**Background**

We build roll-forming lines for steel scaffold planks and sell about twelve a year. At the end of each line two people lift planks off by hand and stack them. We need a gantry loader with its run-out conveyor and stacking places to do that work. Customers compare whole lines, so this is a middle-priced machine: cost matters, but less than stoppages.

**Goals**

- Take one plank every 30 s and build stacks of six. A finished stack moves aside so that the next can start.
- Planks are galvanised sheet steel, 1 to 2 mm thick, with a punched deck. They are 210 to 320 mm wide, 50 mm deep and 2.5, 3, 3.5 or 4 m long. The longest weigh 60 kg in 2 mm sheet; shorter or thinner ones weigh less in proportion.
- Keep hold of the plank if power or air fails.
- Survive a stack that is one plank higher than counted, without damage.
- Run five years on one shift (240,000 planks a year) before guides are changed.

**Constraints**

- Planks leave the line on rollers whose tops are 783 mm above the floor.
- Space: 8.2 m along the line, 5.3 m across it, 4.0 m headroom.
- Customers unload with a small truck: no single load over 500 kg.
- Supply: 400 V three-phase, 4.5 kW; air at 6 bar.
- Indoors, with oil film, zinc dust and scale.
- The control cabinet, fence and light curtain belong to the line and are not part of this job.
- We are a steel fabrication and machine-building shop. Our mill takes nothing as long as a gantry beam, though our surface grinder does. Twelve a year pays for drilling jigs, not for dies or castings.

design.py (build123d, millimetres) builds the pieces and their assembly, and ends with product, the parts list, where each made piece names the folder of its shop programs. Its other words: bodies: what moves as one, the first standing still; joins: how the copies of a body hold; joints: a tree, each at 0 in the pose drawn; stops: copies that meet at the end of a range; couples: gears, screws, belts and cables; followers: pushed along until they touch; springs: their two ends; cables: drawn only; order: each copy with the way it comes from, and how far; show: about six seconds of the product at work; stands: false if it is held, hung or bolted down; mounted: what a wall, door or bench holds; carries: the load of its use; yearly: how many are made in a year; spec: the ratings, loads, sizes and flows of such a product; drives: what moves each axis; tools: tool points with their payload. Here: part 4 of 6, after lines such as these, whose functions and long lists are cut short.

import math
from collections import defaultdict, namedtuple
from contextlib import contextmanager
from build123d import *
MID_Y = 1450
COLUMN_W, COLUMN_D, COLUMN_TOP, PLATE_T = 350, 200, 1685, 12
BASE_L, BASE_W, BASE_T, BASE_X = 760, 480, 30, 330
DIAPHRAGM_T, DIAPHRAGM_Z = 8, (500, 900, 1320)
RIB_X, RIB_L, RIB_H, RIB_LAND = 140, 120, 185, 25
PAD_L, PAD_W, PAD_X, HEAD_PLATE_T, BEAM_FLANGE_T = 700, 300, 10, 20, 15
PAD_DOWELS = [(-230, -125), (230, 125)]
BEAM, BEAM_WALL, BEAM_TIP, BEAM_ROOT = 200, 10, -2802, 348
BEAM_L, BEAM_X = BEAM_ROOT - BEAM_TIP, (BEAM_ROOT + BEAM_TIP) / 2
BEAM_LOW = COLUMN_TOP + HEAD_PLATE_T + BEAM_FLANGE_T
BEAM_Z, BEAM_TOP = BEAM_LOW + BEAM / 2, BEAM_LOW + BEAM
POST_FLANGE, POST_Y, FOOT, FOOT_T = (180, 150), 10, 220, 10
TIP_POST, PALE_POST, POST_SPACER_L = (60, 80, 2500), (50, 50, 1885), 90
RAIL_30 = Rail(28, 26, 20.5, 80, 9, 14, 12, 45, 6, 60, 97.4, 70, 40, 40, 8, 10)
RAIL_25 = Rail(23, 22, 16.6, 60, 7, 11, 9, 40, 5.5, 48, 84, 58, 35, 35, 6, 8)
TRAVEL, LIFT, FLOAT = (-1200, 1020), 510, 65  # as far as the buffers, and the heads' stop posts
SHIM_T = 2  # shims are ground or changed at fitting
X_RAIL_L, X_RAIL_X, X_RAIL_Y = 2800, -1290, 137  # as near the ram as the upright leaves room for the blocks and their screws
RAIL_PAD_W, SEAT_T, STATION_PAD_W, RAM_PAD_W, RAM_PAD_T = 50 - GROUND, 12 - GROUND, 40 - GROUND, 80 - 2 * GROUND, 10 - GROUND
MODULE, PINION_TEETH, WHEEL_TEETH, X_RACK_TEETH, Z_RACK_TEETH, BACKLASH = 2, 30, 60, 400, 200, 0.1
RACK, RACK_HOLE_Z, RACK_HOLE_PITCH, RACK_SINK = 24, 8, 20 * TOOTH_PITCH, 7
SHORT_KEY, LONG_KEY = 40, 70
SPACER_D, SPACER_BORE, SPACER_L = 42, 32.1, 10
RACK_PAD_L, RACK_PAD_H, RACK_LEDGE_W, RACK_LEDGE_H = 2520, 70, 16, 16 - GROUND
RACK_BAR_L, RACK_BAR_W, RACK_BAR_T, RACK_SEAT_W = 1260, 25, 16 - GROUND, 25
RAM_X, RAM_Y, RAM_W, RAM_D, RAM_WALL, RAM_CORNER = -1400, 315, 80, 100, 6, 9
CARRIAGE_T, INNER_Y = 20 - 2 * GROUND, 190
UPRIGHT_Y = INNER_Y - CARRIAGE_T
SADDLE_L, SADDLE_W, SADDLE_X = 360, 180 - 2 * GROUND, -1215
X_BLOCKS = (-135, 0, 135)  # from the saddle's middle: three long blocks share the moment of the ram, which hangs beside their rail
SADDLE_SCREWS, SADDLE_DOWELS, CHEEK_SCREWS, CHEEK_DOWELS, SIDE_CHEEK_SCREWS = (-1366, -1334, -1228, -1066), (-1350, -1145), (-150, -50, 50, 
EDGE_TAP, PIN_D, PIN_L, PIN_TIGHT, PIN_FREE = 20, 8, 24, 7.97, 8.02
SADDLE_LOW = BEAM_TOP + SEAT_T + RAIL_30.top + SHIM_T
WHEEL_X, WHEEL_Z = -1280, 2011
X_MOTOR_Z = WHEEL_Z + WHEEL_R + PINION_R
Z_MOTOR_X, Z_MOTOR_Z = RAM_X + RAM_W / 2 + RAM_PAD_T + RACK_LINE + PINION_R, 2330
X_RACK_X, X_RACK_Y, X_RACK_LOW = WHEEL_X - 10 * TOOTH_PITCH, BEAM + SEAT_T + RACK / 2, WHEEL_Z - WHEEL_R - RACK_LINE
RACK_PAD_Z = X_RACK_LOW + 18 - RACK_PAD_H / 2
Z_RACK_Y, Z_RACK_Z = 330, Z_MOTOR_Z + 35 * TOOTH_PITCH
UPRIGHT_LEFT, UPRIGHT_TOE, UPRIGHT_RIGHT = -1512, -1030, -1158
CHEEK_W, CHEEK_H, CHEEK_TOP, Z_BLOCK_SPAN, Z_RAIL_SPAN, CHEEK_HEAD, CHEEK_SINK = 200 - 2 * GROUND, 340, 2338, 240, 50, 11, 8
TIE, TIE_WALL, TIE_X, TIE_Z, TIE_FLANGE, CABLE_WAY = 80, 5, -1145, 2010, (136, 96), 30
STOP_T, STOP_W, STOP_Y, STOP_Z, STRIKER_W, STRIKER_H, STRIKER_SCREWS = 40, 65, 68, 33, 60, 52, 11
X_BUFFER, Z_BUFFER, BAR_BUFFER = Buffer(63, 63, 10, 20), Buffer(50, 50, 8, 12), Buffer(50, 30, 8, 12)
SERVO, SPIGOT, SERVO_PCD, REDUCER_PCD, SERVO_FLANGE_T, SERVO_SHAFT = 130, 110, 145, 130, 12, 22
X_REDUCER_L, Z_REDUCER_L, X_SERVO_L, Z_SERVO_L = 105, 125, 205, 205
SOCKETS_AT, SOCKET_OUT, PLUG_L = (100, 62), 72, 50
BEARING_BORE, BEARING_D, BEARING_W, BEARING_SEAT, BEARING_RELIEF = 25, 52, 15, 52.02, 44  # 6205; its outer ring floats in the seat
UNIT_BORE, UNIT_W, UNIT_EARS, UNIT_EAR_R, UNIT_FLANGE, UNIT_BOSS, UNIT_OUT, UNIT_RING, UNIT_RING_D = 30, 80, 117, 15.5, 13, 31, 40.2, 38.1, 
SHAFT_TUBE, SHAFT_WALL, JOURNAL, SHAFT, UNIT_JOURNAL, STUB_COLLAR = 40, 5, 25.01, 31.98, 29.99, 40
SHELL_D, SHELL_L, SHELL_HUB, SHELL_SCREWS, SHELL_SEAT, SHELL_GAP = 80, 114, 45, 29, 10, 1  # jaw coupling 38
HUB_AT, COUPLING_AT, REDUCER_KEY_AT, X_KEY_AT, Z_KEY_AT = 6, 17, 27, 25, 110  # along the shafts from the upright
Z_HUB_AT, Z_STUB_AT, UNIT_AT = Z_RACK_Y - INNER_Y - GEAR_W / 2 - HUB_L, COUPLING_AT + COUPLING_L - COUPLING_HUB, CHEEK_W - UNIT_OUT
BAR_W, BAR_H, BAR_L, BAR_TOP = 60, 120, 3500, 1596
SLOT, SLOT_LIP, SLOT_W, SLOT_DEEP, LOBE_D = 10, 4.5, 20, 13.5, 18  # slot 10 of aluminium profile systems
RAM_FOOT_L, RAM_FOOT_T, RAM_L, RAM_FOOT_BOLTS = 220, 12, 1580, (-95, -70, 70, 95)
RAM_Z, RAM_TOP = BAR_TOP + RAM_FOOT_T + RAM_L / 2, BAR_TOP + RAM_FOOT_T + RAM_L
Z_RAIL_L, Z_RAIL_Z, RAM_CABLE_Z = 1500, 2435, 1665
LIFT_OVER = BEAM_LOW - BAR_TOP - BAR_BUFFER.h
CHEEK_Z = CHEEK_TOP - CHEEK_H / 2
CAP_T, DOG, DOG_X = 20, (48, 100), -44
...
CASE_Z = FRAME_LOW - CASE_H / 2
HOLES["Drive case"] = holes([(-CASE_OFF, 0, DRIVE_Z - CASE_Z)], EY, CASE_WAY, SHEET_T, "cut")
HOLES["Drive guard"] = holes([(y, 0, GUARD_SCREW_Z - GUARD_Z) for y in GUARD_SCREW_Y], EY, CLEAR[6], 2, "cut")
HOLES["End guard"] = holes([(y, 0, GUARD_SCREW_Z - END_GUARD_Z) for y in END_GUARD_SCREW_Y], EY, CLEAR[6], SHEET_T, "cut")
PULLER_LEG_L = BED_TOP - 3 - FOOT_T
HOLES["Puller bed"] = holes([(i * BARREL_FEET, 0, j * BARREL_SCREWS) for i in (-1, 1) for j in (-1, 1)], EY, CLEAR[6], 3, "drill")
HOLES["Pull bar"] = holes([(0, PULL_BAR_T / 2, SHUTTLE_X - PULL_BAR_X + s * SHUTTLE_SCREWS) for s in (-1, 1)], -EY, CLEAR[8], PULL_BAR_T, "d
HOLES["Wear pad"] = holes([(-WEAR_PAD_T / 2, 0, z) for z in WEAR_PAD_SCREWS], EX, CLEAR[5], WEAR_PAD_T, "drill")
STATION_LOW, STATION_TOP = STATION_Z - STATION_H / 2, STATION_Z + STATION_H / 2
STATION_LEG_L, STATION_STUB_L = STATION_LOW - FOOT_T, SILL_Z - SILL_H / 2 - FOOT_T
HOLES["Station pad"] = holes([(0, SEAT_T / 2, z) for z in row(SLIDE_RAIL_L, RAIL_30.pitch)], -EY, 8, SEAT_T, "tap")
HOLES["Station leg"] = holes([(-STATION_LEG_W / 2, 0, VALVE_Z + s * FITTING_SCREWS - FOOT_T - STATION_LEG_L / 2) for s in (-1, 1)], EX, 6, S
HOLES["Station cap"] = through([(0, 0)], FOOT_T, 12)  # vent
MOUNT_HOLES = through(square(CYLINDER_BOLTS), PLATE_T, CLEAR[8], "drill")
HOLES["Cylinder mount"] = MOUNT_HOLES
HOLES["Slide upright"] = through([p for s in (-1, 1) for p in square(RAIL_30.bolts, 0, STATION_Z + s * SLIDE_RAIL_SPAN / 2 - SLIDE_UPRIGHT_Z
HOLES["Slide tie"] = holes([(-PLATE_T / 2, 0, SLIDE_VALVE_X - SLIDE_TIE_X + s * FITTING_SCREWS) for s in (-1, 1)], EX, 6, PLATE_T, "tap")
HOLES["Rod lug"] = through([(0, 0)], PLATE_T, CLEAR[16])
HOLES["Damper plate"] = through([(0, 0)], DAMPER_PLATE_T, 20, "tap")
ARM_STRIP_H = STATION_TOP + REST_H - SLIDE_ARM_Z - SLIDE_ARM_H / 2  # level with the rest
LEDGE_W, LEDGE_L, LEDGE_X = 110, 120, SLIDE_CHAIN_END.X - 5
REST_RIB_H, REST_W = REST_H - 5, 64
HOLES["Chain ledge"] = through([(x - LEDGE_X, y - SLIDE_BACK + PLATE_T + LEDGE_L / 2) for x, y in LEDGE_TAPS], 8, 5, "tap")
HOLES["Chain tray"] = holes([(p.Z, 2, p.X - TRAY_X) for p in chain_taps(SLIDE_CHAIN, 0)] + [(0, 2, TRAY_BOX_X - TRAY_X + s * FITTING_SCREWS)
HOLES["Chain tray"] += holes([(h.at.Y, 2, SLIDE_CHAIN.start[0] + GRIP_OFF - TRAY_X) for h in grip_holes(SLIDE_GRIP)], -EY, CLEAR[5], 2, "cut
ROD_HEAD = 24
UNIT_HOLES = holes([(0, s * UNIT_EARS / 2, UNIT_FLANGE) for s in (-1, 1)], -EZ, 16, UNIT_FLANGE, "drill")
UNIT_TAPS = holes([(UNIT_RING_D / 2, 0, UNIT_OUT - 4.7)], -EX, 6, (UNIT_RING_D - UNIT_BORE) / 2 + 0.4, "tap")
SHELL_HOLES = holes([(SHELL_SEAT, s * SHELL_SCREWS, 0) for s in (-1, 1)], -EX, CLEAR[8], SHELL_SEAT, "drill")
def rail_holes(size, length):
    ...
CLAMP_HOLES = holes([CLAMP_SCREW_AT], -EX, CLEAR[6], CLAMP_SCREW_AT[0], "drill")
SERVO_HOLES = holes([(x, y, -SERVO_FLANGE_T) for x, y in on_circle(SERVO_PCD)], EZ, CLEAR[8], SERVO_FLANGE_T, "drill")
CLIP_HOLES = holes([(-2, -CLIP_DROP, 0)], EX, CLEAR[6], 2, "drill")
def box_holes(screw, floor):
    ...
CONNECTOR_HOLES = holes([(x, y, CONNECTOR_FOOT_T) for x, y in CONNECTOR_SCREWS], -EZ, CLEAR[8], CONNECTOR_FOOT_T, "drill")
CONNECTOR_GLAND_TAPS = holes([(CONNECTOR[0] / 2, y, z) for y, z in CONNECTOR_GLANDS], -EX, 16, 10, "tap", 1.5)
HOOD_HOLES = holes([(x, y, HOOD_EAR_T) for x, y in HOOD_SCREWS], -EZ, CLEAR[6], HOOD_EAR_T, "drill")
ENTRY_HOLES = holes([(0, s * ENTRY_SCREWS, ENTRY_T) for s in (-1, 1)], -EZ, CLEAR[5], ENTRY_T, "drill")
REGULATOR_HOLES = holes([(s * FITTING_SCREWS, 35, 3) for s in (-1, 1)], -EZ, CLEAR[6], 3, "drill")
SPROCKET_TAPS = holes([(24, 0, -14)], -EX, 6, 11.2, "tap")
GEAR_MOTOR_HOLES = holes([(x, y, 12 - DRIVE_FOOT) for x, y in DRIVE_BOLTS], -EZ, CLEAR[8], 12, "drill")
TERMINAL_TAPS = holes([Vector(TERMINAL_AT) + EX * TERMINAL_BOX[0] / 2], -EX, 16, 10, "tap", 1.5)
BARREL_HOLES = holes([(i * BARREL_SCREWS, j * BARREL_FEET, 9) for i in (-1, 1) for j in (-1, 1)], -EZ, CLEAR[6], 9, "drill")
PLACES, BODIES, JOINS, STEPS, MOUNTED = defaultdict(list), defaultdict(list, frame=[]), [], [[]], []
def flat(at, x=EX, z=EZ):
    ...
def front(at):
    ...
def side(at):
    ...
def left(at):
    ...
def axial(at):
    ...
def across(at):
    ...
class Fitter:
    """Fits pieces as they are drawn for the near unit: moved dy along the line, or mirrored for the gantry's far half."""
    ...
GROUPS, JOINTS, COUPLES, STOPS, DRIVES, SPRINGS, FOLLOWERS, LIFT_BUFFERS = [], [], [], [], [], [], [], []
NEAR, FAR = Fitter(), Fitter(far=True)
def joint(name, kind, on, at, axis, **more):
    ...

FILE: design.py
def fit_cable_chain(fit, name, chain, ends, carrier, way):
    """Ends on the frame lie on 2 mm sheet and take nuts."""
    place = front((chain.start[0], chain.y, chain.start[1]))
    brackets = [[place * at for at in chain_ends(chain, end)] for end in (0, 1)]
    names = fit.copies(f"{name} cable chain", place, carrier)
    fit.step(names + [copy for places, body in zip(brackets, ends) for copy in fit.copies(f"{name} chain end", places, body)], way)
    for places, body in zip(brackets, ends):
        fit.screw("Button screw M5x12" if body == "frame" else "Button screw M5x10", places, END_HOLES, body)
        if body == "frame":
            fit.nut("Lock nut M5", places, END_HOLES, 2)


def fit_chain_clamp(fit, name, grip, places, body):
    """On the frame it stands on 2 mm sheet and takes nuts."""
    fit.put(f"{name} chain clamp", places, Plane(places[0]).z_dir * 50, body)
    fit.screw("Cap screw M5x45" if body == "frame" else "Cap screw M5x40", places, grip_holes(grip), body)
    if body == "frame":
        fit.nut("Lock nut M5", places, grip_holes(grip), 2)


# Against the end stop, a plank of 2.5 m lies under both heads, and its tail is 53 mm beyond the near push finger
SENSOR_LOW, STOP_SENSOR = FRAME_LOW - TAB_T, Vector(SENSOR_X, END_STOP_Y[0] - LONG_TAB_EYE, STOP_TAB_Z + 30)

def fit_plank_stop(fit):
    """The stop takes its sensor and a loop of cable with it from bearer to bearer."""
    fit.put("Plank sensor", flat((SENSOR_X, SENSOR_Y, SENSOR_Z), EX, -EZ), EZ * 80)
    fit.put("Switch nut", flat((SENSOR_X, SENSOR_Y, SENSOR_LOW), EX, -EZ), -EZ * 50)
    stop_at, tab_at = side((END_STOP_X, END_STOP_Y[0], FRAME_LOW)), Vector(STOP_SENSOR.X, STOP_SENSOR.Y, STOP_TAB_Z)
    with fit.group("end stop", EZ * 250):
        stop = fit.put("End stop", stop_at, EZ * 50)
        fit.put("Long tab", flat(tab_at, -EX), -EY * 50, weld=stop)
        fit.put("Plank sensor", flat(STOP_SENSOR, EX, -EZ), EZ * 80)
        fit.put("Switch nut", flat(tab_at + EZ * TAB_T / 2), EZ * 50)
    fit.screw("Cap screw M10x20", stop_at, HOLES["End stop"])


def fit_conveyor(fit, k):
    leg_y, inside = [LEG_Y + i * LEG_PITCH for i in (-1, 0, 1)], FRAME_X[1] - FRAME_W / 2
    frames, rails, legs, outside = [front((x, FRAME_Y, FRAME_Z)) for x in FRAME_X], [], {}, FRAME_X[1] + FRAME_W / 2
    guards = (("Drive guard", GUARD_Y, GUARD_Z, GUARD_SCREW_Y), ("End guard", END_GUARD_Y, END_GUARD_Z, END_GUARD_SCREW_Y))
    with fit.group("conveyor frame", EZ * 900):
        for x, piece, place in zip(FRAME_X, ("Plain frame", "Chain frame"), frames):
            rails += fit.put(piece, place, EZ * 200)
            for y in leg_y:
                legs[x, y] = fit.put("Conveyor leg", flat((x, y, FOOT_T + LEG_L / 2)), -EZ * 100, weld=rails[-1:])
                MOUNTED.extend(fit.put("Leg foot", flat((x, y, FOOT_T / 2)), -EZ * 50, weld=legs[x, y]))
            for s in (-1, 1):
                fit.put("Leg gusset", flat((x, LEG_Y + s * LEG_D / 2, FRAME_LOW), EY * s, EX * s), EY * s * 50, weld=rails[-1:] + legs[x, LEG_Y])
        for y in leg_y:
            fit.put("Cross brace", side((CONVEYOR_X, y, BRACE_TOP - LEG_D / 2)), EZ * 500, weld=legs[FRAME_X[0], y] + legs[FRAME_X[1], y])
        braces = [fit.put("Long brace", front((x, (a + b) / 2, BRACE_TOP - LEG_D / 2)), EX * math.copysign(100, x - CONVEYOR_X), weld=legs[x, a] + legs[x, b]) for a, b in zip(leg_y, leg_y[1:]) for x in FRAME_X]
        plate = fit.put("Drive plate", flat((CONVEYOR_X, ROLLER_Y[-1], BRACE_TOP + DRIVE_PLATE_T / 2)), EX * 600, weld=braces[2] + braces[3])
        pans = [fit.put(piece, front((inside, y, PAN_Z)), -EX * 100, weld=rails[1:]) for piece, y in zip(("Chain pan", "Drive pan"), COVER_Y)]
        for s, pan in zip((-1, 1), pans):
            fit.put("Pan end", front((inside - (PAN_W - SHEET_T) / 2, FRAME_Y + s * (FRAME_L / 2 - 5), PAN_Z + SHEET_T + PAN_END_H / 2)), EY * s * 30, weld=pan + rails[1:])
        case = fit.put("Drive case", flat((CASE_X, ROLLER_Y[-1] - CASE_OFF, CASE_Z), -EY), EX * 200, weld=plate + rails[1:])
        fit.put("Case cap", [flat((CASE_X + CASE_D - CASE_CAP / 2, ROLLER_Y[-1] - CASE_OFF, CASE_Z + s * (CASE_H / 2 - 3))) for s in (-1, 1)], EX * 50, weld=case)
        fit.put("Cover strip", front((COVER_X + COVER_SCREW, FRAME_Y, FRAME_TOP + STRIP_T / 2)), EZ * 50, weld=rails[1:])
        fit.put("Guard boss", [side((outside + GUARD_BOSS_L / 2, y + dy, GUARD_SCREW_Z)) for _, y, _, some in guards for dy in some], EX * 40, weld=rails[1:])
        if k == "B":
            NEAR.put("Sensor arm", flat((FRAME_X[0] + (SENSOR_ARM_L - FRAME_W) / 2, SENSOR_Y, SENSOR_LOW + TAB_T / 2)), -EZ * 50, weld=rails[:1])
            NEAR.put("Stop bearer", [side((CONVEYOR_X, y + END_STOP_FOOT - BEARER_W / 2, FRAME_LOW - BEARER_T / 2)) for y in END_STOP_Y], -EZ * 50, weld=rails)
    fit.level([flat((x, y, FOOT_T / 2)) for x, y in legs], LEG_LEVELLING)
    if k == "B":
        fit_plank_stop(NEAR)
    drive, motor_at = f"conveyor {k}", (DRIVE_X + DRIVE_BACK, ROLLER_Y[-1], DRIVE_Z)
    fit.put("Motor shim", flat(Vector(motor_at) - EZ * (DRIVE_FOOT + SHIM_T / 2)), EZ * 500)
    with fit.group("gear motor", [-EX * 100, EZ * 500]):
        motor, shaft = fit.copies("Gear motor", flat(motor_at)), fit.copies("Gear motor shaft", across(motor_at), drive)
        fit.step(motor + shaft, EZ * 300)
        fit.gland(flat(motor_at), TERMINAL_TAPS)
    fit.screw("Cap screw M8x25", flat(motor_at), GEAR_MOTOR_HOLES)
    fit.earth(flat((CONVEYOR_X + DRIVE_EARTH[0], ROLLER_Y[-1] + DRIVE_EARTH[1], BRACE_TOP + DRIVE_PLATE_T), -EY))
    sprocket_at = across((DRIVE_X, ROLLER_Y[-1], DRIVE_Z))
    sprocket = fit.put("Drive sprocket", sprocket_at, EX * 150, drive)
    fit.screw("Set screw M6x8", sprocket_at, SPROCKET_TAPS, drive, sink=3.5)
    joint(drive, "hinge", "frame", fit.point(motor_at), EX)
    DRIVES.append({"joint": drive, "by": motor + shaft, "rated": 35, "peak": 70, "speed": 400})
    rollers = []
    for i, y in enumerate(ROLLER_Y):
        at = (CONVEYOR_X, y, ROLLER_Z)
        rollers += fit.copies("Roller", across(at), f"roller {k}{i}")
        fit.step(rollers[-1:] + fit.copies("Roller axle", across(at)), EZ * 120)
        joint(f"roller {k}{i}", "hinge", "frame", fit.point(at), EX)
    for place, out in zip(frames, (-1, 1)):
        fit.screw("Cap screw M10x20", place, AXLE_HOLES[out], way_in=FRAME_W + 10)
    loops = fit.put("Roller chain", [side((CONVEYOR_X + CHAIN_ROWS[i % 2], y, ROLLER_Z)) for i, y in enumerate(ROLLER_Y[:-1])], "opened")
    loops = loops + fit.put("Drive chain", flat((DRIVE_X, ROLLER_Y[-1], ROLLER_Z), -EZ, EX), "opened")
    for i, driver in reversed(list(enumerate(rollers[1:] + sprocket))):
        COUPLES.append({"follows": f"roller {k}{i}", "drive": f"roller {k}{i + 1}" if driver in rollers else drive, "between": [driver, rollers[i]], "belt": loops[i]})
    covers = [front((COVER_X, y, FRAME_TOP + STRIP_T)) for y in COVER_Y]
    for place, y in zip(covers, COVER_Y):
        with fit.group("chain cover", EZ * 120):
            cover = fit.put("Chain cover", place, EZ * 50)
            for hook_y in [at - fit.dy for at in PULLERS if abs(at - fit.dy - y) < COVER_L / 2]:
                fit.put("Guide wedge", flat((SKIRT_X, hook_y + WEDGE_Y, WEDGE_Z)), -EX * 50, weld=cover)
    fit.screw("Button screw M6x8", covers, HOLES["Chain cover"])
    for piece, y, z, _ in guards:
        guard = flat((outside + GUARD_OUT, y, z), EY)
        fit.put(piece, guard, EX * 60)
        fit.screw("Button screw M6x12", guard, HOLES[piece])


def fit_puller(fit, k):
    name, barrel_at = f"puller {k}", flat((BARREL_X, 0, BED_TOP))
    bed_at, pad_at = flat((BARREL_X, 0, BED_TOP), -EY, EX), front((FRAME_X[0] - (FRAME_W + WEAR_PAD_T) / 2, 0, WEAR_PAD_Z))
    fit.put("Wear pad", pad_at, -EX * 50)
    fit.screw("Button screw M5x16", pad_at, HOLES["Wear pad"])
    with fit.group("puller stand", EZ * 900):
        legs = []
        for x in PULLER_LEG_X:
            foot = fit.put("Foot plate", flat((x, 0, FOOT_T / 2)), EZ * 50)
            legs += fit.put("Puller leg", flat((x, 0, FOOT_T + PULLER_LEG_L / 2)), EZ * 100, weld=foot)
            MOUNTED.extend(foot)
        fit.put("Puller brace", side((sum(PULLER_LEG_X) / 2, 0, PULLER_BRACE_Z)), EZ * 200, weld=legs)
        bed = fit.put("Puller bed", bed_at, EZ * 80, weld=legs)
        fit.put("Plank skid", front((SKID_STOP_X, -(BED_W + SKID_T) / 2, SKID_TOP)), -EY * 80, weld=bed)
    fit.level([flat((x, 0, FOOT_T / 2)) for x in PULLER_LEG_X])
    barrel, shuttle = fit.copies("Puller barrel", barrel_at), fit.copies("Puller shuttle", flat((SHUTTLE_X, 0, BED_TOP)), name)
    fit.step(barrel + shuttle, EZ * 150)
    fit.screw("Cap screw M6x20", barrel_at, BARREL_HOLES)
    fit.nut("Lock nut M6", barrel_at, BARREL_HOLES, 3)
    bar_at, bar_top = side((PULL_BAR_X, 0, BED_TOP + SHUTTLE_H + PULL_BAR_T / 2)), BED_TOP + SHUTTLE_H + PULL_BAR_T
    with fit.group("pull bar", [-EX * 20, EZ * 100]):
        bar = fit.put("Pull bar", bar_at, EZ * 50, name)
        fit.put("Pull hook", side((HOOK_BACK - HOOK_T / 2, HOOK_Y, bar_top + HOOK_H / 2)), EZ * 50, name, weld=bar)
    fit.screw("Button screw M8x16", bar_at, HOLES["Pull bar"], name)
    joint(name, "slide", "frame", fit.point((SHUTTLE_X, 0, BED_TOP + BARREL_H)), EX, range=[-PULL, 0])
    STOPS.extend({"joint": name, "at": at, "between": shuttle + barrel} for at in (-PULL, 0))
    DRIVES.append({"joint": name, "by": barrel + shuttle, "rated": 600, "peak": 750, "speed": 500})


STACK_SENSOR = Vector(STACK_SENSOR_X, STATION_Y + STATION_D / 2 + TAB_H - TAB_EYE, STACK_TAB_Z + 30)

def fit_station(fit, k):
    name, mount, tray = f"station slide {k}", side((CYLINDER_X - PLATE_T / 2, STATION_Y, CYLINDER_Z)), side((TRAY_X, TRAY_Y, TRAY_LOW))
    rail_z, rail_y = [STATION_Z + s * SLIDE_RAIL_SPAN / 2 for s in (-1, 1)], STATION_FRONT - SEAT_T
    feet_at = [flat((x, STATION_Y, FOOT_T / 2)) for x in (STATION_LEG_X, STATION_STUB_X)]
    with fit.group("station frame", EZ * 1000):
        feet = fit.put("Foot plate", feet_at, EZ * 50)
        leg = fit.put("Station leg", flat((STATION_LEG_X, STATION_Y, FOOT_T + STATION_LEG_L / 2)), EZ * 100, weld=feet[:1])
        stub_leg = fit.put("Station stub", flat((STATION_STUB_X, STATION_Y, FOOT_T + STATION_STUB_L / 2)), EZ * 100, weld=feet[1:])
        fit.put("Station rib", flat((STATION_LEG_X, STATION_FRONT, FOOT_T), -EY, -EX), -EY * 100, weld=leg + feet[:1])
        fit.put("Station sill", side((STATION_LEG_X - STATION_LEG_W / 2 - SILL_L / 2, STATION_Y, SILL_Z)), EZ * 500, weld=leg + stub_leg)
        beam = fit.put("Station beam", side((STATION_X, STATION_Y, STATION_Z)), EZ * 200, weld=leg)
        for s in (-1, 1):
            fit.put("Station cap", side((STATION_X + s * (STATION_L + FOOT_T) / 2, STATION_Y, STATION_Z)), EX * s * 50, weld=beam)
        fit.put("Station pad", [across((SLIDE_RAIL_X, rail_y + SEAT_T / 2, z)) for z in rail_z], -EY * 100, weld=beam)
        fit.put("Cylinder mount", mount, -EY * 200, weld=beam)
        rest = fit.put("Stack rest", flat((REST_X, REST_Y, STATION_TOP + REST_H / 2), -EZ, EX), EZ * 150, weld=beam)
        ribs = fit.put("Rest rib", [side((x + PLATE_T / 2, REST_Y - REST_RIB_W / 2, STATION_TOP + REST_RIB_H / 2)) for x in REST_RIB_X], EZ * 150, weld=rest + beam)
        fit.put("Rest stop", side((REST_X + (REST_L + PLATE_T) / 2, REST_Y + REST_W / 2, STATION_TOP + (REST_H + FINGER_UP) / 2)), EZ * 150, weld=rest + beam)
        fit.put("Switch tab", flat(STACK_SENSOR - EZ * 30, -EX), EY * 50, weld=beam)
        brackets = [fit.put("Tray bracket", side((x, (STATION_FRONT + TRAY_Y - TRAY_W / 2) / 2, TRAY_LOW / 2 + FOOT_T)), -EY * 200, weld=post)
                    for x, post in ((STATION_LEG_X - 50, leg), (STATION_STUB_X, stub_leg))]
        fit.put("Chain tray", tray, -EY * 200, weld=brackets[0] + brackets[1])
    MOUNTED.extend(feet)
    fit.level(feet_at)
    fit.put("Stack sensor", flat(STACK_SENSOR, EX, -EZ), EZ * 80)
    fit.put("Switch nut", flat(STACK_SENSOR + EZ * (TAB_T / 2 - 30)), EZ * 50)
    rails = [front((SLIDE_RAIL_X, rail_y, z)) for z in rail_z]
    fit.put("Station rail", rails, -EY * 200)
    fit.screw("Cap screw M8x25", rails, rail_holes(RAIL_30, SLIDE_RAIL_L))
    fit.put("Station block", [front((x, rail_y, z)) for x in SLIDE_UPRIGHT_X for z in rail_z], -EX * 950, name)
    cylinder, rod = fit.copies("Slide cylinder", left((CYLINDER_X, STATION_Y, CYLINDER_Z))), fit.copies("Slide rod", left((CYLINDER_X, STATION_Y, CYLINDER_Z)), name)
    fit.step(cylinder + rod, [EX * 25, -EZ * 120, -EY * 400])
    fit.screw("Cap screw M8x25", mount, MOUNT_HOLES, back=True)
    joint_x, lug_face = CYLINDER_X - ROD_OUT - JOINT_AT, LUG_X + PLATE_T / 2

    def on_rod(*pieces):
        for piece, x in pieces:
            fit.put(piece, left((x, STATION_Y, CYLINDER_Z)), -EX * 60, name)

    on_rod(("Rod lock nut", joint_x + THIN_NUT_H), ("Floating joint", joint_x), ("Rod lock nut", lug_face + WASHER_16_T + THIN_NUT_H), ("Washer M16", lug_face + WASHER_16_T))
    uprights = [front((x, SLIDE_BACK - PLATE_T / 2, SLIDE_UPRIGHT_Z)) for x in SLIDE_UPRIGHT_X]
    arm_y, arm_end = SLIDE_BACK + SLIDE_ARM_W / 2, SLIDE_ARM_X + SLIDE_ARM_L / 2
    with fit.group("station slide", [-EX * 40, -EY * 500]):
        pair = fit.put("Slide upright", uprights, -EY * 50, name)
        tie = fit.put("Slide tie", side((SLIDE_TIE_X, SLIDE_BACK - PLATE_T / 2, SLIDE_TIE_Z)), -EY * 50, name, weld=pair)
        arm = fit.put("Slide arm", side((SLIDE_ARM_X, arm_y, SLIDE_ARM_Z)), EY * 100, name, weld=pair)
        fit.put("Damper plate", side((arm_end + DAMPER_PLATE_T / 2, arm_y, DAMPER_Z)), EX * 50, name, weld=arm)
        fit.put("Arm strip", side((SLIDE_ARM_X, ARM_STRIP_Y, STATION_TOP + REST_H - ARM_STRIP_H / 2)), EZ * 50, name, weld=arm)
        fit.put("Push finger", front((FINGER_X, SLIDE_BACK + SLIDE_ARM_W + PLATE_T / 2, SLIDE_ARM_Z - SLIDE_ARM_H / 2)), EY * 100, name, weld=arm)
        lug = fit.put("Rod lug", side((LUG_X, STATION_Y, CYLINDER_Z)), EY * 150, name, weld=tie)
        fit.put("Tie rib", flat((LUG_X, SLIDE_BACK, TIE_RIB_LOW + TIE_RIB_T / 2)), EY * 200, name, weld=tie + lug)
        fit.put("Chain ledge", flat((LEDGE_X, SLIDE_BACK - PLATE_T - LEDGE_L / 2, SLIDE_CHAIN_END.Y - SLIDE_CHAIN.height / 2 - 4)), -EY * 50, name, weld=tie)
    fit.screw("Cap screw M8x20", uprights, HOLES["Slide upright"], name)
    on_rod(("Washer M16", lug_face - PLATE_T), ("Rod nut", lug_face - PLATE_T - WASHER_16_T))
    damper_at, cushion = (arm_end + DAMPER_PLATE_T + DAMPER_SET, arm_y, DAMPER_Z), f"damper {k}"
    with fit.group("damper", [EX * 30, EZ * 150]):
        damper, plunger = fit.copies("Damper", side(damper_at), name), fit.copies("Damper plunger", side(damper_at), cushion)
        fit.step(damper + plunger, EZ * 100)
        fit.put("Damper nut", side(Vector(damper_at) - EX * DAMPER_SET), -EX * 50, name)
    block_at, box_at = flat((STATION_LEG_X - STATION_LEG_W / 2, STATION_Y, VALVE_Z), EZ, -EX), flat((TRAY_BOX_X, TRAY_Y, TRAY_LOW + 2))
    fit.put("Valve block", block_at, -EY * 200)
    fit.screw("Cap screw M6x80", block_at, box_holes(6, 74))
    fit.put("Tray box", box_at, [EZ * 40, -EY * 200])
    fit.screw("Button screw M5x12", box_at, box_holes(5, 3))
    fit.nut("Lock nut M5", box_at, box_holes(5, 3), 2)
    valve_at = front((SLIDE_VALVE_X, SLIDE_BACK - PLATE_T, SLIDE_TIE_Z))
    fit.put("Slide valve", valve_at, -EY * 100, name)
    fit.screw("Cap screw M6x20", valve_at, box_holes(6, 10), name, way_in=50)
    fit_cable_chain(fit, "Station", SLIDE_CHAIN, ("frame", name), "frame", [EZ * 30, -EY * 200])
    for end, body in ((Vector(SLIDE_CHAIN.start), "frame"), (SLIDE_CHAIN_END, name)):
        fit_chain_clamp(fit, "Station", SLIDE_GRIP, [flat((end.X + GRIP_OFF, TRAY_Y, end.Y - SLIDE_CHAIN.height / 2))], body)
    joint(name, "slide", "frame", fit.point((SLIDE_TIE_X, SLIDE_BACK, STATION_Z)), EX, range=[0, SLIDE])
    STOPS.extend({"joint": name, "at": at, "between": rod + cylinder} for at in (0, SLIDE))
    joint(cushion, "slide", name, fit.point(damper_at), EX, range=[-DAMPER_STROKE, 0])
    STOPS.extend({"joint": cushion, "at": at, "between": plunger + damper} for at in (-DAMPER_STROKE, 0))
    FOLLOWERS.append({"joint": cushion, "between": plunger + ribs[:1], "toward": 1})
    DRIVES.append({"joint": name, "by": cylinder + rod, "rated": 1340, "peak": 1680, "speed": 300})


def fit_column(fit):
    """The near column also carries the duct, the junction box and the regulator."""
    plain, middle, faces = fit.far, COLUMN_D / 2, (PLATE_T / 2, COLUMN_D - PLATE_T / 2)
    base_at = flat((BASE_X, middle, BASE_T / 2))
    with fit.group("column", EX * 1200):
        base = fit.put("Base plate" if plain else "Service base plate", base_at, EZ * 50)
        sides = fit.put("Column side", front((COLUMN_W / 2, faces[1], COLUMN_Z)), EY * 200, weld=base)
        walls = [name for piece, x in (("Column wall", PLATE_T / 2), ("Column wall" if plain else "Service wall", COLUMN_W - PLATE_T / 2))
                 for name in fit.put(piece, side((x, middle, COLUMN_Z)), -EY * 400, weld=base + sides)]
        fit.put("Diaphragm", [flat((COLUMN_W / 2, middle, z)) for z in DIAPHRAGM_Z], -EY * 400, weld=sides + walls)
        sides = fit.put("Column side" if plain else "Service side", front((COLUMN_W / 2, faces[0], COLUMN_Z)), -EY * 200, weld=base + walls) + sides
        head = fit.put("Head plate", flat((PAD_X, middle, COLUMN_TOP + HEAD_PLATE_T / 2)), EZ * 50, weld=sides + walls)
        for y, face, s, rear in zip(faces, sides, (-1, 1), ("Rear gusset" if plain else "Service gusset", "Rear gusset")):
            fit.put(rear, front((COLUMN_W, y, BASE_T)), EY * s * 200, weld=base + [face])
            fit.put("Head gusset", front((0, y, COLUMN_TOP)), EY * s * 100, weld=head + [face])
            fit.put("Foot rib", flat((RIB_X, middle + s * middle, BASE_T), EY * s, EX * s), EY * s * 200, weld=base + [face])
    jack_nuts = [base_at * Pos(h.at) for h in JACK_HOLES]
    for nut_at in jack_nuts:
        with fit.group("jack screw", EZ * 80):
            fit.put("Jack screw M20x50", nut_at * Pos(0, 0, 50 - BASE_T), EZ * 60, even="y")
            fit.put("Jack nut", nut_at, -EZ * 60, even="y")
    MOUNTED.extend(base)
    fit.put("Dowel", [flat((PAD_X + x, middle + y, BEAM_LOW - 30)) for x, y in PAD_DOWELS], EZ * 50, even="y", press=head)


def fit_beam(fit):
    middle, tip = BEAM / 2, Fitter(dy=2 * MID_Y - BEAM if fit.far else 0)  # both posts stand on the side toward the line's start
    flange_at = flat((PAD_X, middle, BEAM_LOW - BEAM_FLANGE_T / 2))
    ends = [(SADDLE_X + at - s * (SADDLE_L / 2 + X_BUFFER.h), s) for at, s in zip(TRAVEL, (1, -1))]
    with fit.group("beam", EZ * 400):
        beam = fit.put("Far beam" if fit.far else "Near beam", side((BEAM_X, middle, BEAM_Z)), EZ * 300)
        fit.put("Beam flange", flange_at, -EZ * 50, weld=beam)
        fit.put("Root cap", side((BEAM_ROOT + PLATE_T / 2, middle, BEAM_Z)), EX * 50, weld=beam)
        tip.put("Tip cap", side((BEAM_TIP - PLATE_T / 2, middle, BEAM_Z)), -EX * 50, weld=beam)
        fit.put("Rail pad", side((X_RAIL_X, X_RAIL_Y, BEAM_TOP + SEAT_T / 2)), EZ * 50, weld=beam)
        pad = fit.put("Rack pad", side((X_RACK_X, BEAM + SEAT_T / 2, RACK_PAD_Z)), EY * 100, weld=beam)
        fit.put("Rack ledge", side((X_RACK_X, BEAM + SEAT_T + RACK_LEDGE_W / 2, X_RACK_LOW - RACK_LEDGE_H / 2)), EY * 100, weld=pad)
        fit.put("Stop block", [side((x - s * STOP_T / 2, STOP_Y, BEAM_TOP + STOP_W / 2)) for x, s in ends], EZ * 60, weld=beam)
    fit.screw("Cap screw M16x35", flange_at, PAD_HOLES)
    piece, (w, d, h) = ("Pale post", PALE_POST) if fit.far else ("Tip post", TIP_POST)
    x, y, plate_at = BEAM_TIP - 2 * PLATE_T - w / 2 - POST_SPACER_L * fit.far, POST_Y + d / 2, side((BEAM_TIP - 1.5 * PLATE_T, middle, BEAM_Z))
    foot_at = flat((x, y + 60, FOOT_T / 2))
    with tip.group("post", EY * 400):
        post = tip.put(piece, flat((x, y, FOOT_T + h / 2)), EZ * 100)
        MOUNTED.extend(tip.put("Foot plate", foot_at, -EZ * 50, weld=post))
        if fit.far:
            post = tip.put("Post spacer", side((x + (w + POST_SPACER_L) / 2, y, BEAM_Z)), EX * 150, weld=post)
        tip.put("Post flange", plate_at, EX * 150, weld=post)
    tip.level(foot_at)
    tip.screw("Cap screw M10x25", plate_at, HOLES["Post flange"], back=True)
    rail = flat((X_RAIL_X, X_RAIL_Y, BEAM_TOP + SEAT_T))
    fit.put("Travel rail", rail, EZ * 80, even="y")
    fit.screw("Cap screw M8x25", rail, rail_holes(RAIL_30, X_RAIL_L))
    rack_at = flat((X_RACK_X, X_RACK_Y, X_RACK_LOW))
    rack = fit.put("Travel rack", rack_at, EZ * 80, even="x")
    fit.screw("Cap screw M6x25", rack_at, rack_holes(X_RACK_TEETH))
    fit.put("Travel block", [flat((SADDLE_X + x, X_RAIL_Y, BEAM_TOP + SEAT_T)) for x in X_BLOCKS], EX * 1800, "travel", "y")
    buffers = [name for x, s in ends for name in fit.put("Travel buffer", flat((x, STOP_Y, BEAM_TOP + STOP_Z), EZ, EX * s), [EX * s * 25, EZ * 80], even="y")]
    return rack[0], buffers


UPRIGHT_AT = front((WHEEL_X, UPRIGHT_Y + CARRIAGE_T / 2, WHEEL_Z))
CHEEK_AT, TIE_FLANGE_AT = left((CHEEK_X, CHEEK_Y, CHEEK_Z)), front((TIE_X, INNER_Y + SHIM_T + PLATE_T / 2, TIE_Z))
TIE_SHIM_AT, PLATE_AT = front((TIE_X, INNER_Y + SHIM_T / 2, TIE_Z)), front((WHEEL_X, INNER_Y + CHEEK_W + PLATE_T / 2, WHEEL_Z))
WHEEL_AXIS, X_MOTOR_AXIS, Z_MOTOR_AXIS = (axial((x, INNER_Y, z)) for x, z in ((WHEEL_X, WHEEL_Z), (WHEEL_X, X_MOTOR_Z), (Z_MOTOR_X, Z_MOTOR_Z)))


def fit_pins(fit, points, y, way, plate):
    """Dowels in the edge of a plate, which lies at y."""
    fit.put("Carriage dowel", [axial((x, y - PIN_L / 2, z)) for x, z in points], way * 30, "travel", "y", press=plate)


def fit_catch(fit, plate_at, thick, screw):
    """The seat stands on the far carriage's upright, and on the near one's bearing plate."""
    face_y = plate_at.position.Y + thick / 2
    fit.put("Catch seat", front((CATCH_X, face_y + CATCH_SEAT_L / 2, CATCH_SEAT_TOP - CATCH / 2)), EZ * 100, "travel", "x")
    fit.screw(screw, plate_at, CATCH_HOLES[thick], "travel")
    LIFT_BUFFERS.extend(fit.put("Lift buffer", flat((CATCH_X, face_y + CATCH_SEAT_L - Z_BUFFER.d / 2, CATCH_SEAT_TOP)), EZ * 80, "travel", "y"))

def fit_carriage(fit):
    saddle_at, flag_at = flat((SADDLE_X, SADDLE_Y, SADDLE_Z)), side((FLAG_X, UPRIGHT_Y - SADDLE_W, FLAG_LOW))
    fit.put("Saddle shim", [flat((SADDLE_X + x, X_RAIL_Y, SADDLE_LOW - SHIM_T / 2)) for x in X_BLOCKS], EZ * 50, "travel")
    with fit.group("carriage", EZ * 300):
        fit.put("Idler upright" if fit.far else "Motor upright", UPRIGHT_AT, EY * 50, "travel")
        with fit.group("saddle", -EY * 200):
            saddle = fit.put("Saddle", saddle_at, EZ * 50, "travel")
            fit_pins(fit, [(x, SADDLE_Z) for x in SADDLE_DOWELS], UPRIGHT_Y, EY, saddle)
            strikers = fit.put("Striker", [flat((SADDLE_X + s * STRIKER_X, STOP_Y, SADDLE_LOW - STRIKER_H / 2)) for s in (-1, 1)], -EZ * 60, "travel", "y")
            fit.screw("Cap screw M10x35", saddle_at, STRIKER_HOLES, "travel")
        fit.screw("Cap screw M10x35", UPRIGHT_AT, UPRIGHT_SADDLE_HOLES, "travel", back=True)
        with fit.group("guide cheek", EY * 250):
            cheek = fit.put("Guide cheek", CHEEK_AT, EZ * 50, "travel", "y")
            for y, way in ((INNER_Y, -EY), (INNER_Y + CHEEK_W, EY)):
                fit_pins(fit, [(CHEEK_X, CHEEK_Z + z) for z in CHEEK_DOWELS], y, way, cheek)
        fit.put("Side cheek", side((SIDE_CHEEK_X, CHEEK_Y, SIDE_CHEEK_Z)), EY * 250, "travel")
        fit.screw("Cap screw M10x35", UPRIGHT_AT, UPRIGHT_BOX_HOLES, "travel")
        if fit.far:
            fit_catch(fit, UPRIGHT_AT, CARRIAGE_T, "Cap screw M10x35")
    fit.screw("Cap screw M8x30", saddle_at, SADDLE_HOLES, "travel")
    if not fit.far:
        fit.put("Switch flag", flag_at, -EY * 50, "travel")
        fit.screw("Cap screw M6x16", flag_at, HOLES["Switch flag"], "travel")
    fit.put("Tie shim", TIE_SHIM_AT, EY * 250, "travel")
    return strikers


def fit_key(fit, axis, at, length, body):
    fit.put(f"Key 10x8x{length}", axis * Pos(0, 0, at), EX * 40, body, "y")


def fit_hub(fit, piece, place, body, way=-EY * 150):
    name = fit.put(piece, place, way, body, "y")
    fit.screw("Set screw M6x6", place, HUB_TAPS, body)
    return name


def fit_end_washer(fit, place, body):
    fit.put("End washer", place, Plane(place).z_dir * 30, body, "y")
    fit.screw("Cap screw M12x25", place, END_WASHER_HOLES, body)


def fit_reducer(name, axis, length, output, screws):
    face = axis * Pos(0, 0, -CARRIAGE_T)
    with NEAR.group("reducer", -EY * 250):
        housing, carrier = NEAR.copies(f"{name} reducer housing", face, "travel"), NEAR.copies(f"{name} reducer output", face, output)
        sun = NEAR.copies(f"{name} reducer input", face * Pos(0, 0, -length), f"{name.lower()} rotor")
        NEAR.step(housing + carrier + sun, EZ * 100)
        if name == "Travel":
            NEAR.put("Pinion spacer", axis * Pos(0, 0, HUB_AT - SPACER_L), EY * 80, output)
        fit_key(NEAR, axis, REDUCER_KEY_AT, SHORT_KEY, output)
    NEAR.screw("Cap screw M8x30", UPRIGHT_AT, screws, "travel", back=True)
    return sun, carrier


def fit_servo(name, axis, reducer_l, length, sun):
    face = axis * Pos(0, 0, -CARRIAGE_T - reducer_l)
    case, rotor = NEAR.copies(f"{name} servo case", face, "travel"), NEAR.copies(f"{name} servo rotor", face, f"{name.lower()} rotor", clamp=sun)
    NEAR.step(case + rotor, -EY * 150)
    NEAR.screw("Cap screw M8x25", face, SERVO_HOLES, "travel")
    NEAR.screw("Cap screw M6x16", face, CLAMP_HOLES, f"{name.lower()} rotor", way_in=SERVO / 2)
    plugs = [face * Plane((-SOCKET_OUT, 0, z - length), z_dir=-EX).location for z in SOCKETS_AT]
    NEAR.put("Servo plug", plugs, -EX * 200, "travel")
    joint(f"{name.lower()} rotor", "hinge", "travel", face.position, EY)
    return case + rotor, [plug.position - EX * PLUG_L for plug in plugs]


def fit_stub(fit, piece, axis, gear_piece, gear_at, body):
    name = fit.put(piece, axis, EZ * 100, body, "y")
    fit_key(fit, axis, *STUBS[piece][2:], body)
    return name, fit_hub(fit, gear_piece, axis * Pos(0, 0, gear_at), body)


def fit_travel_stub(fit):
    """The bearing is pressed on by its inner ring at the bench, and slides into the upright."""
    with fit.group("travel stub", EY * 300):
        shaft, wheel = fit_stub(fit, "Journal stub", WHEEL_AXIS, "Rack wheel", HUB_AT, "travel shaft")
        at = WHEEL_AXIS * Pos(0, 0, -BEARING_W)
        fit.step(fit.copies("Bearing inner ring", at, "travel shaft", "y", press=shaft) + fit.copies("Bearing outer ring", at, "travel", "y"), -EY * 50)
    return shaft, wheel


def fit_bearing_plate(fit):
    """It closes the carriage, and brings the lift stub with it; that is dialled in to the reducer before its bearings are tightened."""
    outer, inner = Plane((0, 0, CHEEK_W), x_dir=EX, z_dir=-EZ).location, Pos(0, 0, CHEEK_W + PLATE_T)
    units, sink = [WHEEL_AXIS * outer, Z_MOTOR_AXIS * outer, Z_MOTOR_AXIS * inner], (UNIT_RING_D - UNIT_JOURNAL) / 2 - 6
    rings = [units[0] * Rot(Z=-90), *units[1:]]  # the travel stub's set screw is reached from below
    with fit.group("bearing plate", EY * 300):
        fit.put("Bearing plate", PLATE_AT, EZ * 50, "travel")
        if not fit.far:
            fit_catch(fit, PLATE_AT, PLATE_T, "Cap screw M10x30")
        for at, ring_at, shaft in zip(units, rings, ("travel shaft", "lift shaft", "lift shaft")):
            fit.step(fit.copies("Flange bearing", at, "travel", "y") + fit.copies("Flange bearing ring", ring_at, shaft, "y"), Plane(at).z_dir * 60)
        for at, bolt, behind in ((units[0], "Hex screw M14x45", PLATE_T), (units[1], "Hex screw M14x60", PLATE_T + UNIT_FLANGE)):
            fit.screw(bolt, at, UNIT_HOLES, "travel")
            fit.nut("Lock nut M14", at, UNIT_HOLES, behind, "travel")
        with fit.group("lift stub", -EY * 200):
            shaft, pinion = fit_stub(fit, "Lift idler stub" if fit.far else "Lift drive stub", Z_MOTOR_AXIS, "Pinion", Z_HUB_AT, "lift shaft")
            if fit.far:  # the near pinion is shut in by the jaw coupling
                fit_end_washer(fit, Z_MOTOR_AXIS * Plane((0, 0, Z_HUB_AT), x_dir=EX, z_dir=-EZ).location, "lift shaft")
        fit.screw("Set screw M6x6", rings[1:], UNIT_TAPS, "lift shaft", sink=sink)
    fit.screw("Cap screw M10x30", PLATE_AT, PLATE_HOLES, "travel", back=True)
    fit.screw("Set screw M6x6", rings[0], UNIT_TAPS, "travel shaft", sink=sink)
    return shaft, pinion


def fit_cross_shaft(tube, axis, at, stubs, body, opening, way):
    """The tube with its couplings is brought up to both stubs, and their half shells are screwed on. opening: the side that these are on."""
    x, y, z = axis.position
    place = flat((x, y + at, z), opening, EY)

    def shell(fit, piece, along, shaft):
        fit.put(piece, place * Pos(0, 0, along), opening * 60, body, "y", clamp=shaft)
        fit.screw("Cap screw M8x25", place * Pos(0, 0, along), SHELL_HOLES, body)

    with NEAR.group(body, [-opening * 25, way]):
        middle = NEAR.put(tube, axial((x, MID_Y, z)), EZ * 100, body)
        for fit, stub_name in zip((NEAR, FAR), stubs):
            fit.put("Shaft coupling", place, -opening * 60, body, "y", clamp=middle + stub_name)
            shell(fit, "Tube shell", SHELL_L - SHELL_HUB / 2, middle)
    for fit, stub_name in zip((NEAR, FAR), stubs):
        shell(fit, "Stub shell", SHELL_HUB / 2, stub_name)


def fit_ram(fit):
    """Until the lift motor's brake is on, the ram hangs on its lock screw."""
    seat_x = (RAM_X - RAM_W / 2 - RAM_PAD_T, RAM_X + RAM_W / 2 + RAM_PAD_T)
    rails = [flat((seat_x[0], RAM_Y + s * Z_RAIL_SPAN / 2, Z_RAIL_Z), EZ, -EX) for s in (-1, 1)]
    rack_at, face_y, outside = flat((seat_x[1], Z_RACK_Y, Z_RACK_Z), -EZ, EX), RAM_Y - RAM_D / 2, CHEEK_X - CARRIAGE_T / 2
    dog_z = CHEEK_Z - LIFT_LIMITS[0] + DOG[1] / 2 if fit.far else CHEEK_Z - LIFT_LIMITS[1] - DOG[1] / 2
    behind, mast_at, cap_at = -1 if fit.far else 1, flat((MAST_X, RAM_Y, MAST_Z), EY), flat((RAM_X, RAM_Y, RAM_TOP + CAP_T / 2))
    with fit.group("ram", [EY * 400, -EX * 600]):
        ram = fit.put("Ram", flat((RAM_X, RAM_Y, RAM_Z)), EZ * 100, "lift", "y")
        fit.put("Ram foot", flat((RAM_X, RAM_Y, BAR_TOP + RAM_FOOT_T / 2)), -EZ * 50, "lift", weld=ram)
        cap = fit.put("Ram cap", cap_at, EZ * 50, "lift", weld=ram)
        fit.put("Ram pad", flat((seat_x[0] + RAM_PAD_T / 2, RAM_Y, Z_RAIL_Z)), -EX * 50, "lift", "y", weld=ram)
        fit.put("Rack bar", flat((RAM_X + (RAM_W + RACK_BAR_W) / 2, Z_RACK_Y - (RACK + RACK_BAR_T) / 2, Z_RACK_Z)), EX * 50, "lift", weld=ram)
        fit.put("Rack seat", flat((seat_x[1] - RAM_PAD_T / 2, Z_RACK_Y + (RACK_SEAT_W - RACK) / 2, Z_RACK_Z)), EX * 50, "lift", weld=ram)
        fit.put("Switch dog", front((RAM_X + DOG_X, face_y - PLATE_T / 2, dog_z)), -EY * 50, "lift", "y", weld=ram)
        catch = fit.put("Catch lug", front((CATCH_X, RAM_Y + behind * (RAM_D + CATCH_LUG_L) / 2, CATCH_SEAT_TOP + Z_BUFFER.h + LIFT + CATCH / 2)), EY * behind * 50, "lift", weld=ram)
        if not fit.far:
            fit.put("Chain mast", mast_at, EZ * 50, "lift", weld=cap)
            cover_at = mast_at * Plane(HAND_HOLE_AT - EX * SHEET_T / 2, x_dir=EY, z_dir=-EX).location
            fit.put("Mast cover", cover_at, -EY * 50, "lift")
            fit.screw("Button screw M6x8", cover_at, HOLES["Mast cover"], "lift")
        fit.put("Lift rail", rails, -EX * 100, "lift", "y")
        fit.screw("Cap screw M6x20", rails, rail_holes(RAIL_25, Z_RAIL_L), "lift")
        rack = fit.put("Lift rack", rack_at, EX * 50, "lift", "x")
        fit.screw("Cap screw M6x30", rack_at, rack_holes(Z_RACK_TEETH), "lift")
        fit.put("Lift block", [flat((seat_x[0], y, CHEEK_Z + z), EZ, -EX) for y, z in Z_BLOCKS], [-EZ * 680, -EX * 100], "travel", "y")
    fit.put("Mesh shim", left((CHEEK_X + (CARRIAGE_T + SHIM_T) / 2, RAM_Y, CHEEK_Z)), EY * 150, "travel", "y")
    fit.screw("Cap screw M6x20", CHEEK_AT, CHEEK_HOLES, "travel", sink=CHEEK_SINK)
    with fit.group("lock screw", -EX * 100):
        fit.put("Lock screw M16x90", left((seat_x[0] - LOCK_GAP - LOCK_L, RAM_Y, CHEEK_Z)), -EX * 100, "travel", "y")
        fit.put("Lock screw nut", left((outside, RAM_Y, CHEEK_Z)), EX * 100, "travel", "y")
    fit.put("Proximity switch", left((RAM_X + DOG_X - DOG[0] / 2 - SWITCH_GAP, Z_SWITCH_Y, CHEEK_Z)), -EX * 80, "travel", "y")
    fit.put("Switch nut", left((outside, Z_SWITCH_Y, CHEEK_Z)), -EX * 50, "travel", "y")
    if not fit.far:
        fit.gland(flat((RAM_X, RAM_Y, RAM_Z)), HOLES["Ram"], "lift")
        fit.gland(cap_at, HOLES["Ram cap"], "lift")
    return rack, catch


HANGER_TOP, YOKE_LOW = BAR_TOP - BAR_H, HEAD_TOP - YOKE_T
HEAD_SWITCH = Vector(RAM_X + FLOAT_RODS[-1][0], FLOAT_RODS[-1][1] + ROD_HEAD / 2 + SWITCH_GAP, HANGER_TOP + LONG_TAB_EYE)  # a rod's head leaves it after about 10 mm
GRIP_SWITCH = Vector(RAM_X + GRIP_SWITCH_X, HEAD_W / 2 + TAB_H - TAB_EYE, HEAD_TOP - HEAD_H + GRIP_SWITCH_UP)

def fit_head(k, y):
    name, fit = f"head {k}", Fitter(dy=y)
    hanger_at, yoke_at = flat((RAM_X, 0, HANGER_TOP - HANGER_T / 2)), flat((RAM_X, 0, HEAD_TOP - YOKE_T / 2))
    wall_z, pole_top = YOKE_LOW - WALL_H / 2, YOKE_LOW - CORE_H

    def at_rods(z):
        return [flat((RAM_X + dx, dy, z)) for dx, dy in FLOAT_RODS]

    with fit.group("hanger", -EZ * 200):
        hanger = fit.put("Hanger", hanger_at, EZ * 50, "lift")
        fit.put("Long tab", front((HEAD_SWITCH.X, (HEAD_W - TAB_T) / 2, HEAD_SWITCH.Z)), EZ * 50, "lift", weld=hanger)
        bushes = fit.put("Float bush", at_rods(HANGER_TOP), EZ * 40, "lift", press=hanger)
        fit.put("Proximity switch", axial(HEAD_SWITCH), EY * 80, "lift")
        fit.put("Switch nut", axial((HEAD_SWITCH.X, HEAD_W / 2, HEAD_SWITCH.Z)), EY * 60, "lift")
    fit.screw("Button screw M8x25", hanger_at, HANGER_HOLES, "lift", back=True)
    with fit.group("head", -EZ * 200):
        yoke = fit.put("Yoke", yoke_at, EZ * 50, name)
        post = fit.put("Stop post", flat((RAM_X, 0, HEAD_TOP + STOP_POST_H / 2)), EZ * 50, name, weld=yoke)
        sides_at = [flat((RAM_X, s * (HEAD_W - HEAD_WALL) / 2, wall_z), -EX * s, EY * s) for s in (-1, 1)]
        walls = [fit.put(piece, at, -EZ * 150, name, weld=yoke)[0] for piece, at in zip(("Head side", "Gland wall"), sides_at)]
        ends_at = [flat((RAM_X + s * (HEAD_L - HEAD_WALL) / 2, 0, wall_z), EY * s, EX * s) for s in (-1, 1)]
        ends = [fit.put("Head end", at, Plane(at).z_dir * 50, name, weld=yoke + walls)[0] for at in ends_at]
        fit.put("Switch tab", flat(GRIP_SWITCH + EZ * GRIP_TAB_UP, -EX), EY * 50, name, weld=walls[1:])
        fit.earth(flat((RAM_X + HEAD_EARTH[0], HEAD_EARTH[1], YOKE_LOW), EX, -EZ), name)
        for s in (-1, 1):
            core = fit.put("Magnet core", flat((RAM_X + s * POLE_X, 0, pole_top)), -EZ * 150, name)
            fit.put("Magnet coil", flat((RAM_X + s * POLE_X, 0, pole_top)), -EZ * 150, name, glue=core)
        with fit.group("north pole", -EZ * 150):
            plate = fit.put("Pole plate", flat((RAM_X, 0, pole_top - POLE_T / 2)), EZ * 50, name)
            fit.put("Pole blade", [front((RAM_X, s * BLADE_Y, pole_top - POLE_T - BLADE_H / 2)) for s in (-1, 1)], -EZ * 50, name, weld=plate)
        fit.screw("Stainless screw M10x100", yoke_at, POLE_HOLES, name)
        centre = fit.put("Centre pole", side((RAM_X, 0, HEAD_TOP - HEAD_H + CENTRE_POLE / 2)), -EZ * 50, name)
        for at in ends_at:
            fit.screw("Button screw M8x20", at, HOLES["Head end"], name)
        fit.gland(sides_at[1], HOLES["Gland wall"], name)
        fit.put("Potting", flat((RAM_X, 0, pole_top)), "poured", name, glue=walls + ends)
        fit.put("Proximity switch", flat(GRIP_SWITCH), EZ * 80, name)
        fit.put("Switch nut", flat(GRIP_SWITCH + EZ * (GRIP_TAB_UP + TAB_T / 2)), EZ * 60, name)
        springs = fit.put("Float spring", at_rods(HEAD_TOP), EZ * 60, name)
    seats = at_rods(HEAD_TOP + ROD_L)
    rods = [rod for s, pair in ((-1, seats[:2]), (1, seats[2:])) for rod in fit.put("Shoulder screw", pair, [EZ * (ROD_L + 25), EX * s * 300], name)]
    joint(name, "slide", "lift", (RAM_X, y, HEAD_TOP), EZ, range=[0, FLOAT])
    STOPS.extend([{"joint": name, "at": 0, "between": [rods[0], bushes[0]]}, {"joint": name, "at": FLOAT, "between": post + hanger}])
    SPRINGS.extend({"copy": spring, "from": [name, [RAM_X + dx, y + dy, HEAD_TOP]], "to": ["lift", [RAM_X + dx, y + dy, HEAD_TOP + SPRING_L]]} for spring, (dx, dy) in zip(springs, FLOAT_RODS))
    return centre[0]


def fit_bar():
    distributor, buffer_y = flat((RAM_X, DISTRIBUTOR_Y, BAR_TOP), EY), (BEAM / 2, 2 * MID_Y - BEAM / 2)
    top_nuts = [y + dy for y in (RAM_Y, 2 * MID_Y - RAM_Y) for dy in RAM_FOOT_BOLTS] + [DISTRIBUTOR_Y + s * FITTING_SCREWS for s in (-1, 1)] + list(buffer_y)
    with NEAR.group("bar", -EZ * 300):
        NEAR.put("Gripper bar", front((RAM_X, MID_Y, BAR_TOP - BAR_H / 2)), EZ * 200, "lift")
        NEAR.put("Slot nut", [flat((RAM_X, y, BAR_TOP - SLOT_LIP)) for y in top_nuts]
                 + [flat((RAM_X, y + dy, BAR_TOP - BAR_H + SLOT_LIP), EX, -EZ) for y in HEAD_Y for _, dy in HANGER_BOLTS], -EY * BAR_L, "lift")
        buffers = NEAR.put("Bar buffer", [flat((RAM_X, y, BAR_TOP)) for y in buffer_y], EZ * 40, "lift")  # under the beams
    for fit in (NEAR, FAR):
        fit.washered("Cap screw M8x25", flat((RAM_X, RAM_Y, BAR_TOP + RAM_FOOT_T / 2)), HOLES["Ram foot"], "lift")
    NEAR.put("Head distributor", distributor, -EX * 150, "lift")
    NEAR.screw("Cap screw M8x25", distributor, box_holes(8, 14), "lift")
    NEAR.earth(flat((RAM_X + BAR_EARTH[0], BAR_EARTH[1], BAR_TOP), -EY), "lift")
    return buffers[:1]


def fit_services():
    fit, riser, lid = NEAR, flat((RISER_X, 0, RISER_Z), -EX), flat((RISER_X, -RISER_D - 2 * DUCT_T, RISER_Z))
    brackets, connector = [side((x, 0, BRACKET_TOP)) for x in BRACKET_X], flat((*CONNECTOR_AT, BASE_T))
    shelves = [side((x, 0, SHELF_LOW)) for x in SHELF_X]
    fit.earth(flat((*BASE_EARTH, BASE_T), -EX))
    fit.put("Gusset grommet", front((RISER_X, 0, BASE_T + BUNDLE_UP)), -EY * 30)
    with fit.group("outer shelf", -EY * 200):
        shelf = fit.put("Chain shelf", shelves[0], EZ * 50)
        fit.put("Chain guide", [side((SHELF_X[0], X_CHAIN.y + s * ((X_CHAIN.width + GUIDE_T) / 2 + GUIDE_PLAY), SHELF_LOW + 2 + GUIDE_H / 2)) for s in (-1, 1)], EZ * 50, weld=shelf)
    fit.screw("Button screw M6x12", shelves[0], SHELF_HOLES)
    for piece, place, way, screw, some, body in (
            ("Chain shelf", shelves[1], -EY * 200, "Button screw M6x12", SHELF_HOLES, "frame"),
            ("Switch bracket", brackets, -EY * 100, "Button screw M6x12", BRACKET_HOLES, "frame"),
            ("Cable clip", [side((x, 0, BUNDLE_Z)) for x in CLIP_X], -EY * 100, "Button screw M6x12", CLIP_HOLES, "frame"),
            ("Junction box", across((COLUMN_W, *JUNCTION_AT)), EX * 400, "Cap screw M6x20", box_holes(6, 10), "frame"),
            ("Duct stay", flat((COLUMN_W, 0, STAY_Z)), EX * 400, "Button screw M6x12", STAY_HOLES, "frame"),
            ("Riser duct", riser, -EY * 200, "Button screw M6x10", RISER_HOLES, "frame"),
            ("Air regulator", front((REGULATOR_AT[0], 0, REGULATOR_AT[1])), -EY * 200, "Button screw M6x12", REGULATOR_HOLES, "frame"),
            ("Chain arm", side((ARM_X, UPRIGHT_Y, ARM_TOP)), EZ * 150, "Cap screw M8x20", ARM_HOLES, "travel"),
            ("Lift chain bracket", flat((UPRIGHT_RIGHT, RAM_Y, Z_BRACKET_Z), -EY), EX * 200, "Cap screw M6x16", Z_BRACKET_HOLES, "travel")):
        fit.put(piece, place, way, body)
        fit.screw(screw, place, some, body)
    with fit.group("base connector", [EZ * 20, EX * 400]):
        entry = flat((RISER_X, CONNECTOR_AT[1] - CONNECTOR[1] / 2, BASE_T + BUNDLE_UP), EZ, -EY)
        fit.put("Base connector", connector, EZ * 100)
        fit.put("Cable entry", entry, -EY * 30)
        fit.screw("Button screw M5x16", entry, ENTRY_HOLES)
        fit.gland(connector, CONNECTOR_GLAND_TAPS)
    fit.screw("Cap screw M8x20", connector, CONNECTOR_HOLES, way_in=CONNECTOR[2] + 40, aside=EX * 400)
    hoods = [connector * Pos(x, y, CONNECTOR[2] + SOCKET[2]) for x, y in TRUNK_AT]
    fit.put("Trunk plug", hoods, EZ * 150)
    fit.screw("Cap screw M6x20", hoods, HOOD_HOLES)
    fit.put("Grommet", side((RISER_X - RISER_W / 2 + DUCT_T, -20, RISER_WAY_Z)), -EX * 20)
    fit.put("Riser lid", lid, -EY * 150)
    for some in (HOLES["Riser lid"][:3], HOLES["Riser lid"][3:]):
        fit.screw("Sheet screw 4.2x9.5", lid, some)
    switch_x = [x + dx for x, some in zip(BRACKET_X, X_SWITCHES) for dx in some]
    fit.put("Proximity switch", [flat((x, SWITCH_Y, FLAG_LOW - SWITCH_GAP), EX, -EZ) for x in switch_x], EZ * 80)
    fit.put("Switch nut", [flat((x, SWITCH_Y, BRACKET_TOP)) for x in switch_x], EZ * 60)
    fit.put("Switch nut", [flat((x, SWITCH_Y, BRACKET_TOP - 3), EX, -EZ) for x in switch_x], [-EZ * 32, -EY * 60])
    fit_cable_chain(fit, "Travel", X_CHAIN, ("frame", "travel"), "travel", [EZ * 25, -EY * 200])
    fit_cable_chain(fit, "Lift", Z_CHAIN, ("travel", "lift"), "travel", [EZ * 400, EX * 400])
    fit_chain_clamp(fit, "Shelf", SHELF_GRIP, [flat((x, SHELF_GRIP_Y, SHELF_LOW + 2)) for x in SHELF_GRIP_X], "frame")
    fit_chain_clamp(fit, "Travel", X_GRIP, [flat((x, y, ARM_TOP), way) for (x, y), way in zip(ARM_GRIPS, (EX, -EX))], "travel")
    fit_chain_clamp(fit, "Lift", Z_GRIP, [across((Z_CHAIN.start[0] - Z_CHAIN.height / 2, RAM_Y, Z_CHAIN.start[1] - GRIP_OFF))], "travel")
    for y in FLOOR_DUCT_AT:
        duct = fit.put("Floor duct", front((FLOOR_DUCT_X, y, 0)), EZ * 200)
        fit.put("Duct grommet", side((FLOOR_DUCT_X - FLOOR_DUCT_W / 2 + DUCT_T, y - DUCT_WAY, DUCT_WAY_Z)), EX * 20)
        fit.put("Floor duct lid", flat((FLOOR_DUCT_X, y, FLOOR_DUCT_H + DUCT_T), -EX, -EY), EZ * 100, rests=duct)
        MOUNTED.extend(duct)
    MOUNTED.extend(fit.put("Floor channel", flat((CHANNEL_X, CHANNEL_Y - CHANNEL_L / 2, CHANNEL_H), -EX, -EY), EZ * 100))
    for y, some in zip(CROSS_Y, (CROSS_X[1:], CROSS_X, CROSS_X[:1])):
        for x in some:
            MOUNTED.extend(fit.put("Cross channel", flat((x, y, CHANNEL_H), -EY, EX), EZ * 100))
    return switch_x


joint("travel", "slide", "frame", (SADDLE_X, X_RAIL_Y, SADDLE_LOW), EX, range=list(TRAVEL))
joint("lift", "slide", "travel", (RAM_X, RAM_Y, CHEEK_Z), EZ, range=[-LIFT, LIFT_OVER])
for shaft_name, shaft_axis in (("travel shaft", WHEEL_AXIS), ("travel pinion", X_MOTOR_AXIS), ("lift shaft", Z_MOTOR_AXIS)):
    joint(shaft_name, "hinge", "travel", shaft_axis.position, EY)
for fit_unit, shifts in ((fit_conveyor, SECTIONS), (fit_puller, PULLERS), (fit_station, STATIONS)):
    for letter, shift in zip("ABC", shifts):
        fit_unit(Fitter(dy=shift), letter)
for half in (NEAR, FAR):
    fit_column(half)
(X_RACK, X_BUFFERS), _ = fit_beam(NEAR), fit_beam(FAR)

STRIKERS, _ = fit_carriage(NEAR), fit_carriage(FAR)
with NEAR.group("tie", [EZ * 45, EX * 300]):
    TIE_TUBE = NEAR.put("Tie tube", front((TIE_X, MID_Y, TIE_Z)), EZ * 100, "travel")
    for half in (NEAR, FAR):
        half.put("Tie flange", TIE_FLANGE_AT, -EY * 50, "travel", weld=TIE_TUBE)
for half in (NEAR, FAR):
    half.screw("Cap screw M10x30", TIE_FLANGE_AT, TIE_HOLES, "travel", back=True)
X_SUN, X_CARRIER = fit_reducer("Travel", X_MOTOR_AXIS, X_REDUCER_L, "travel pinion", REDUCER_HOLES[:4])
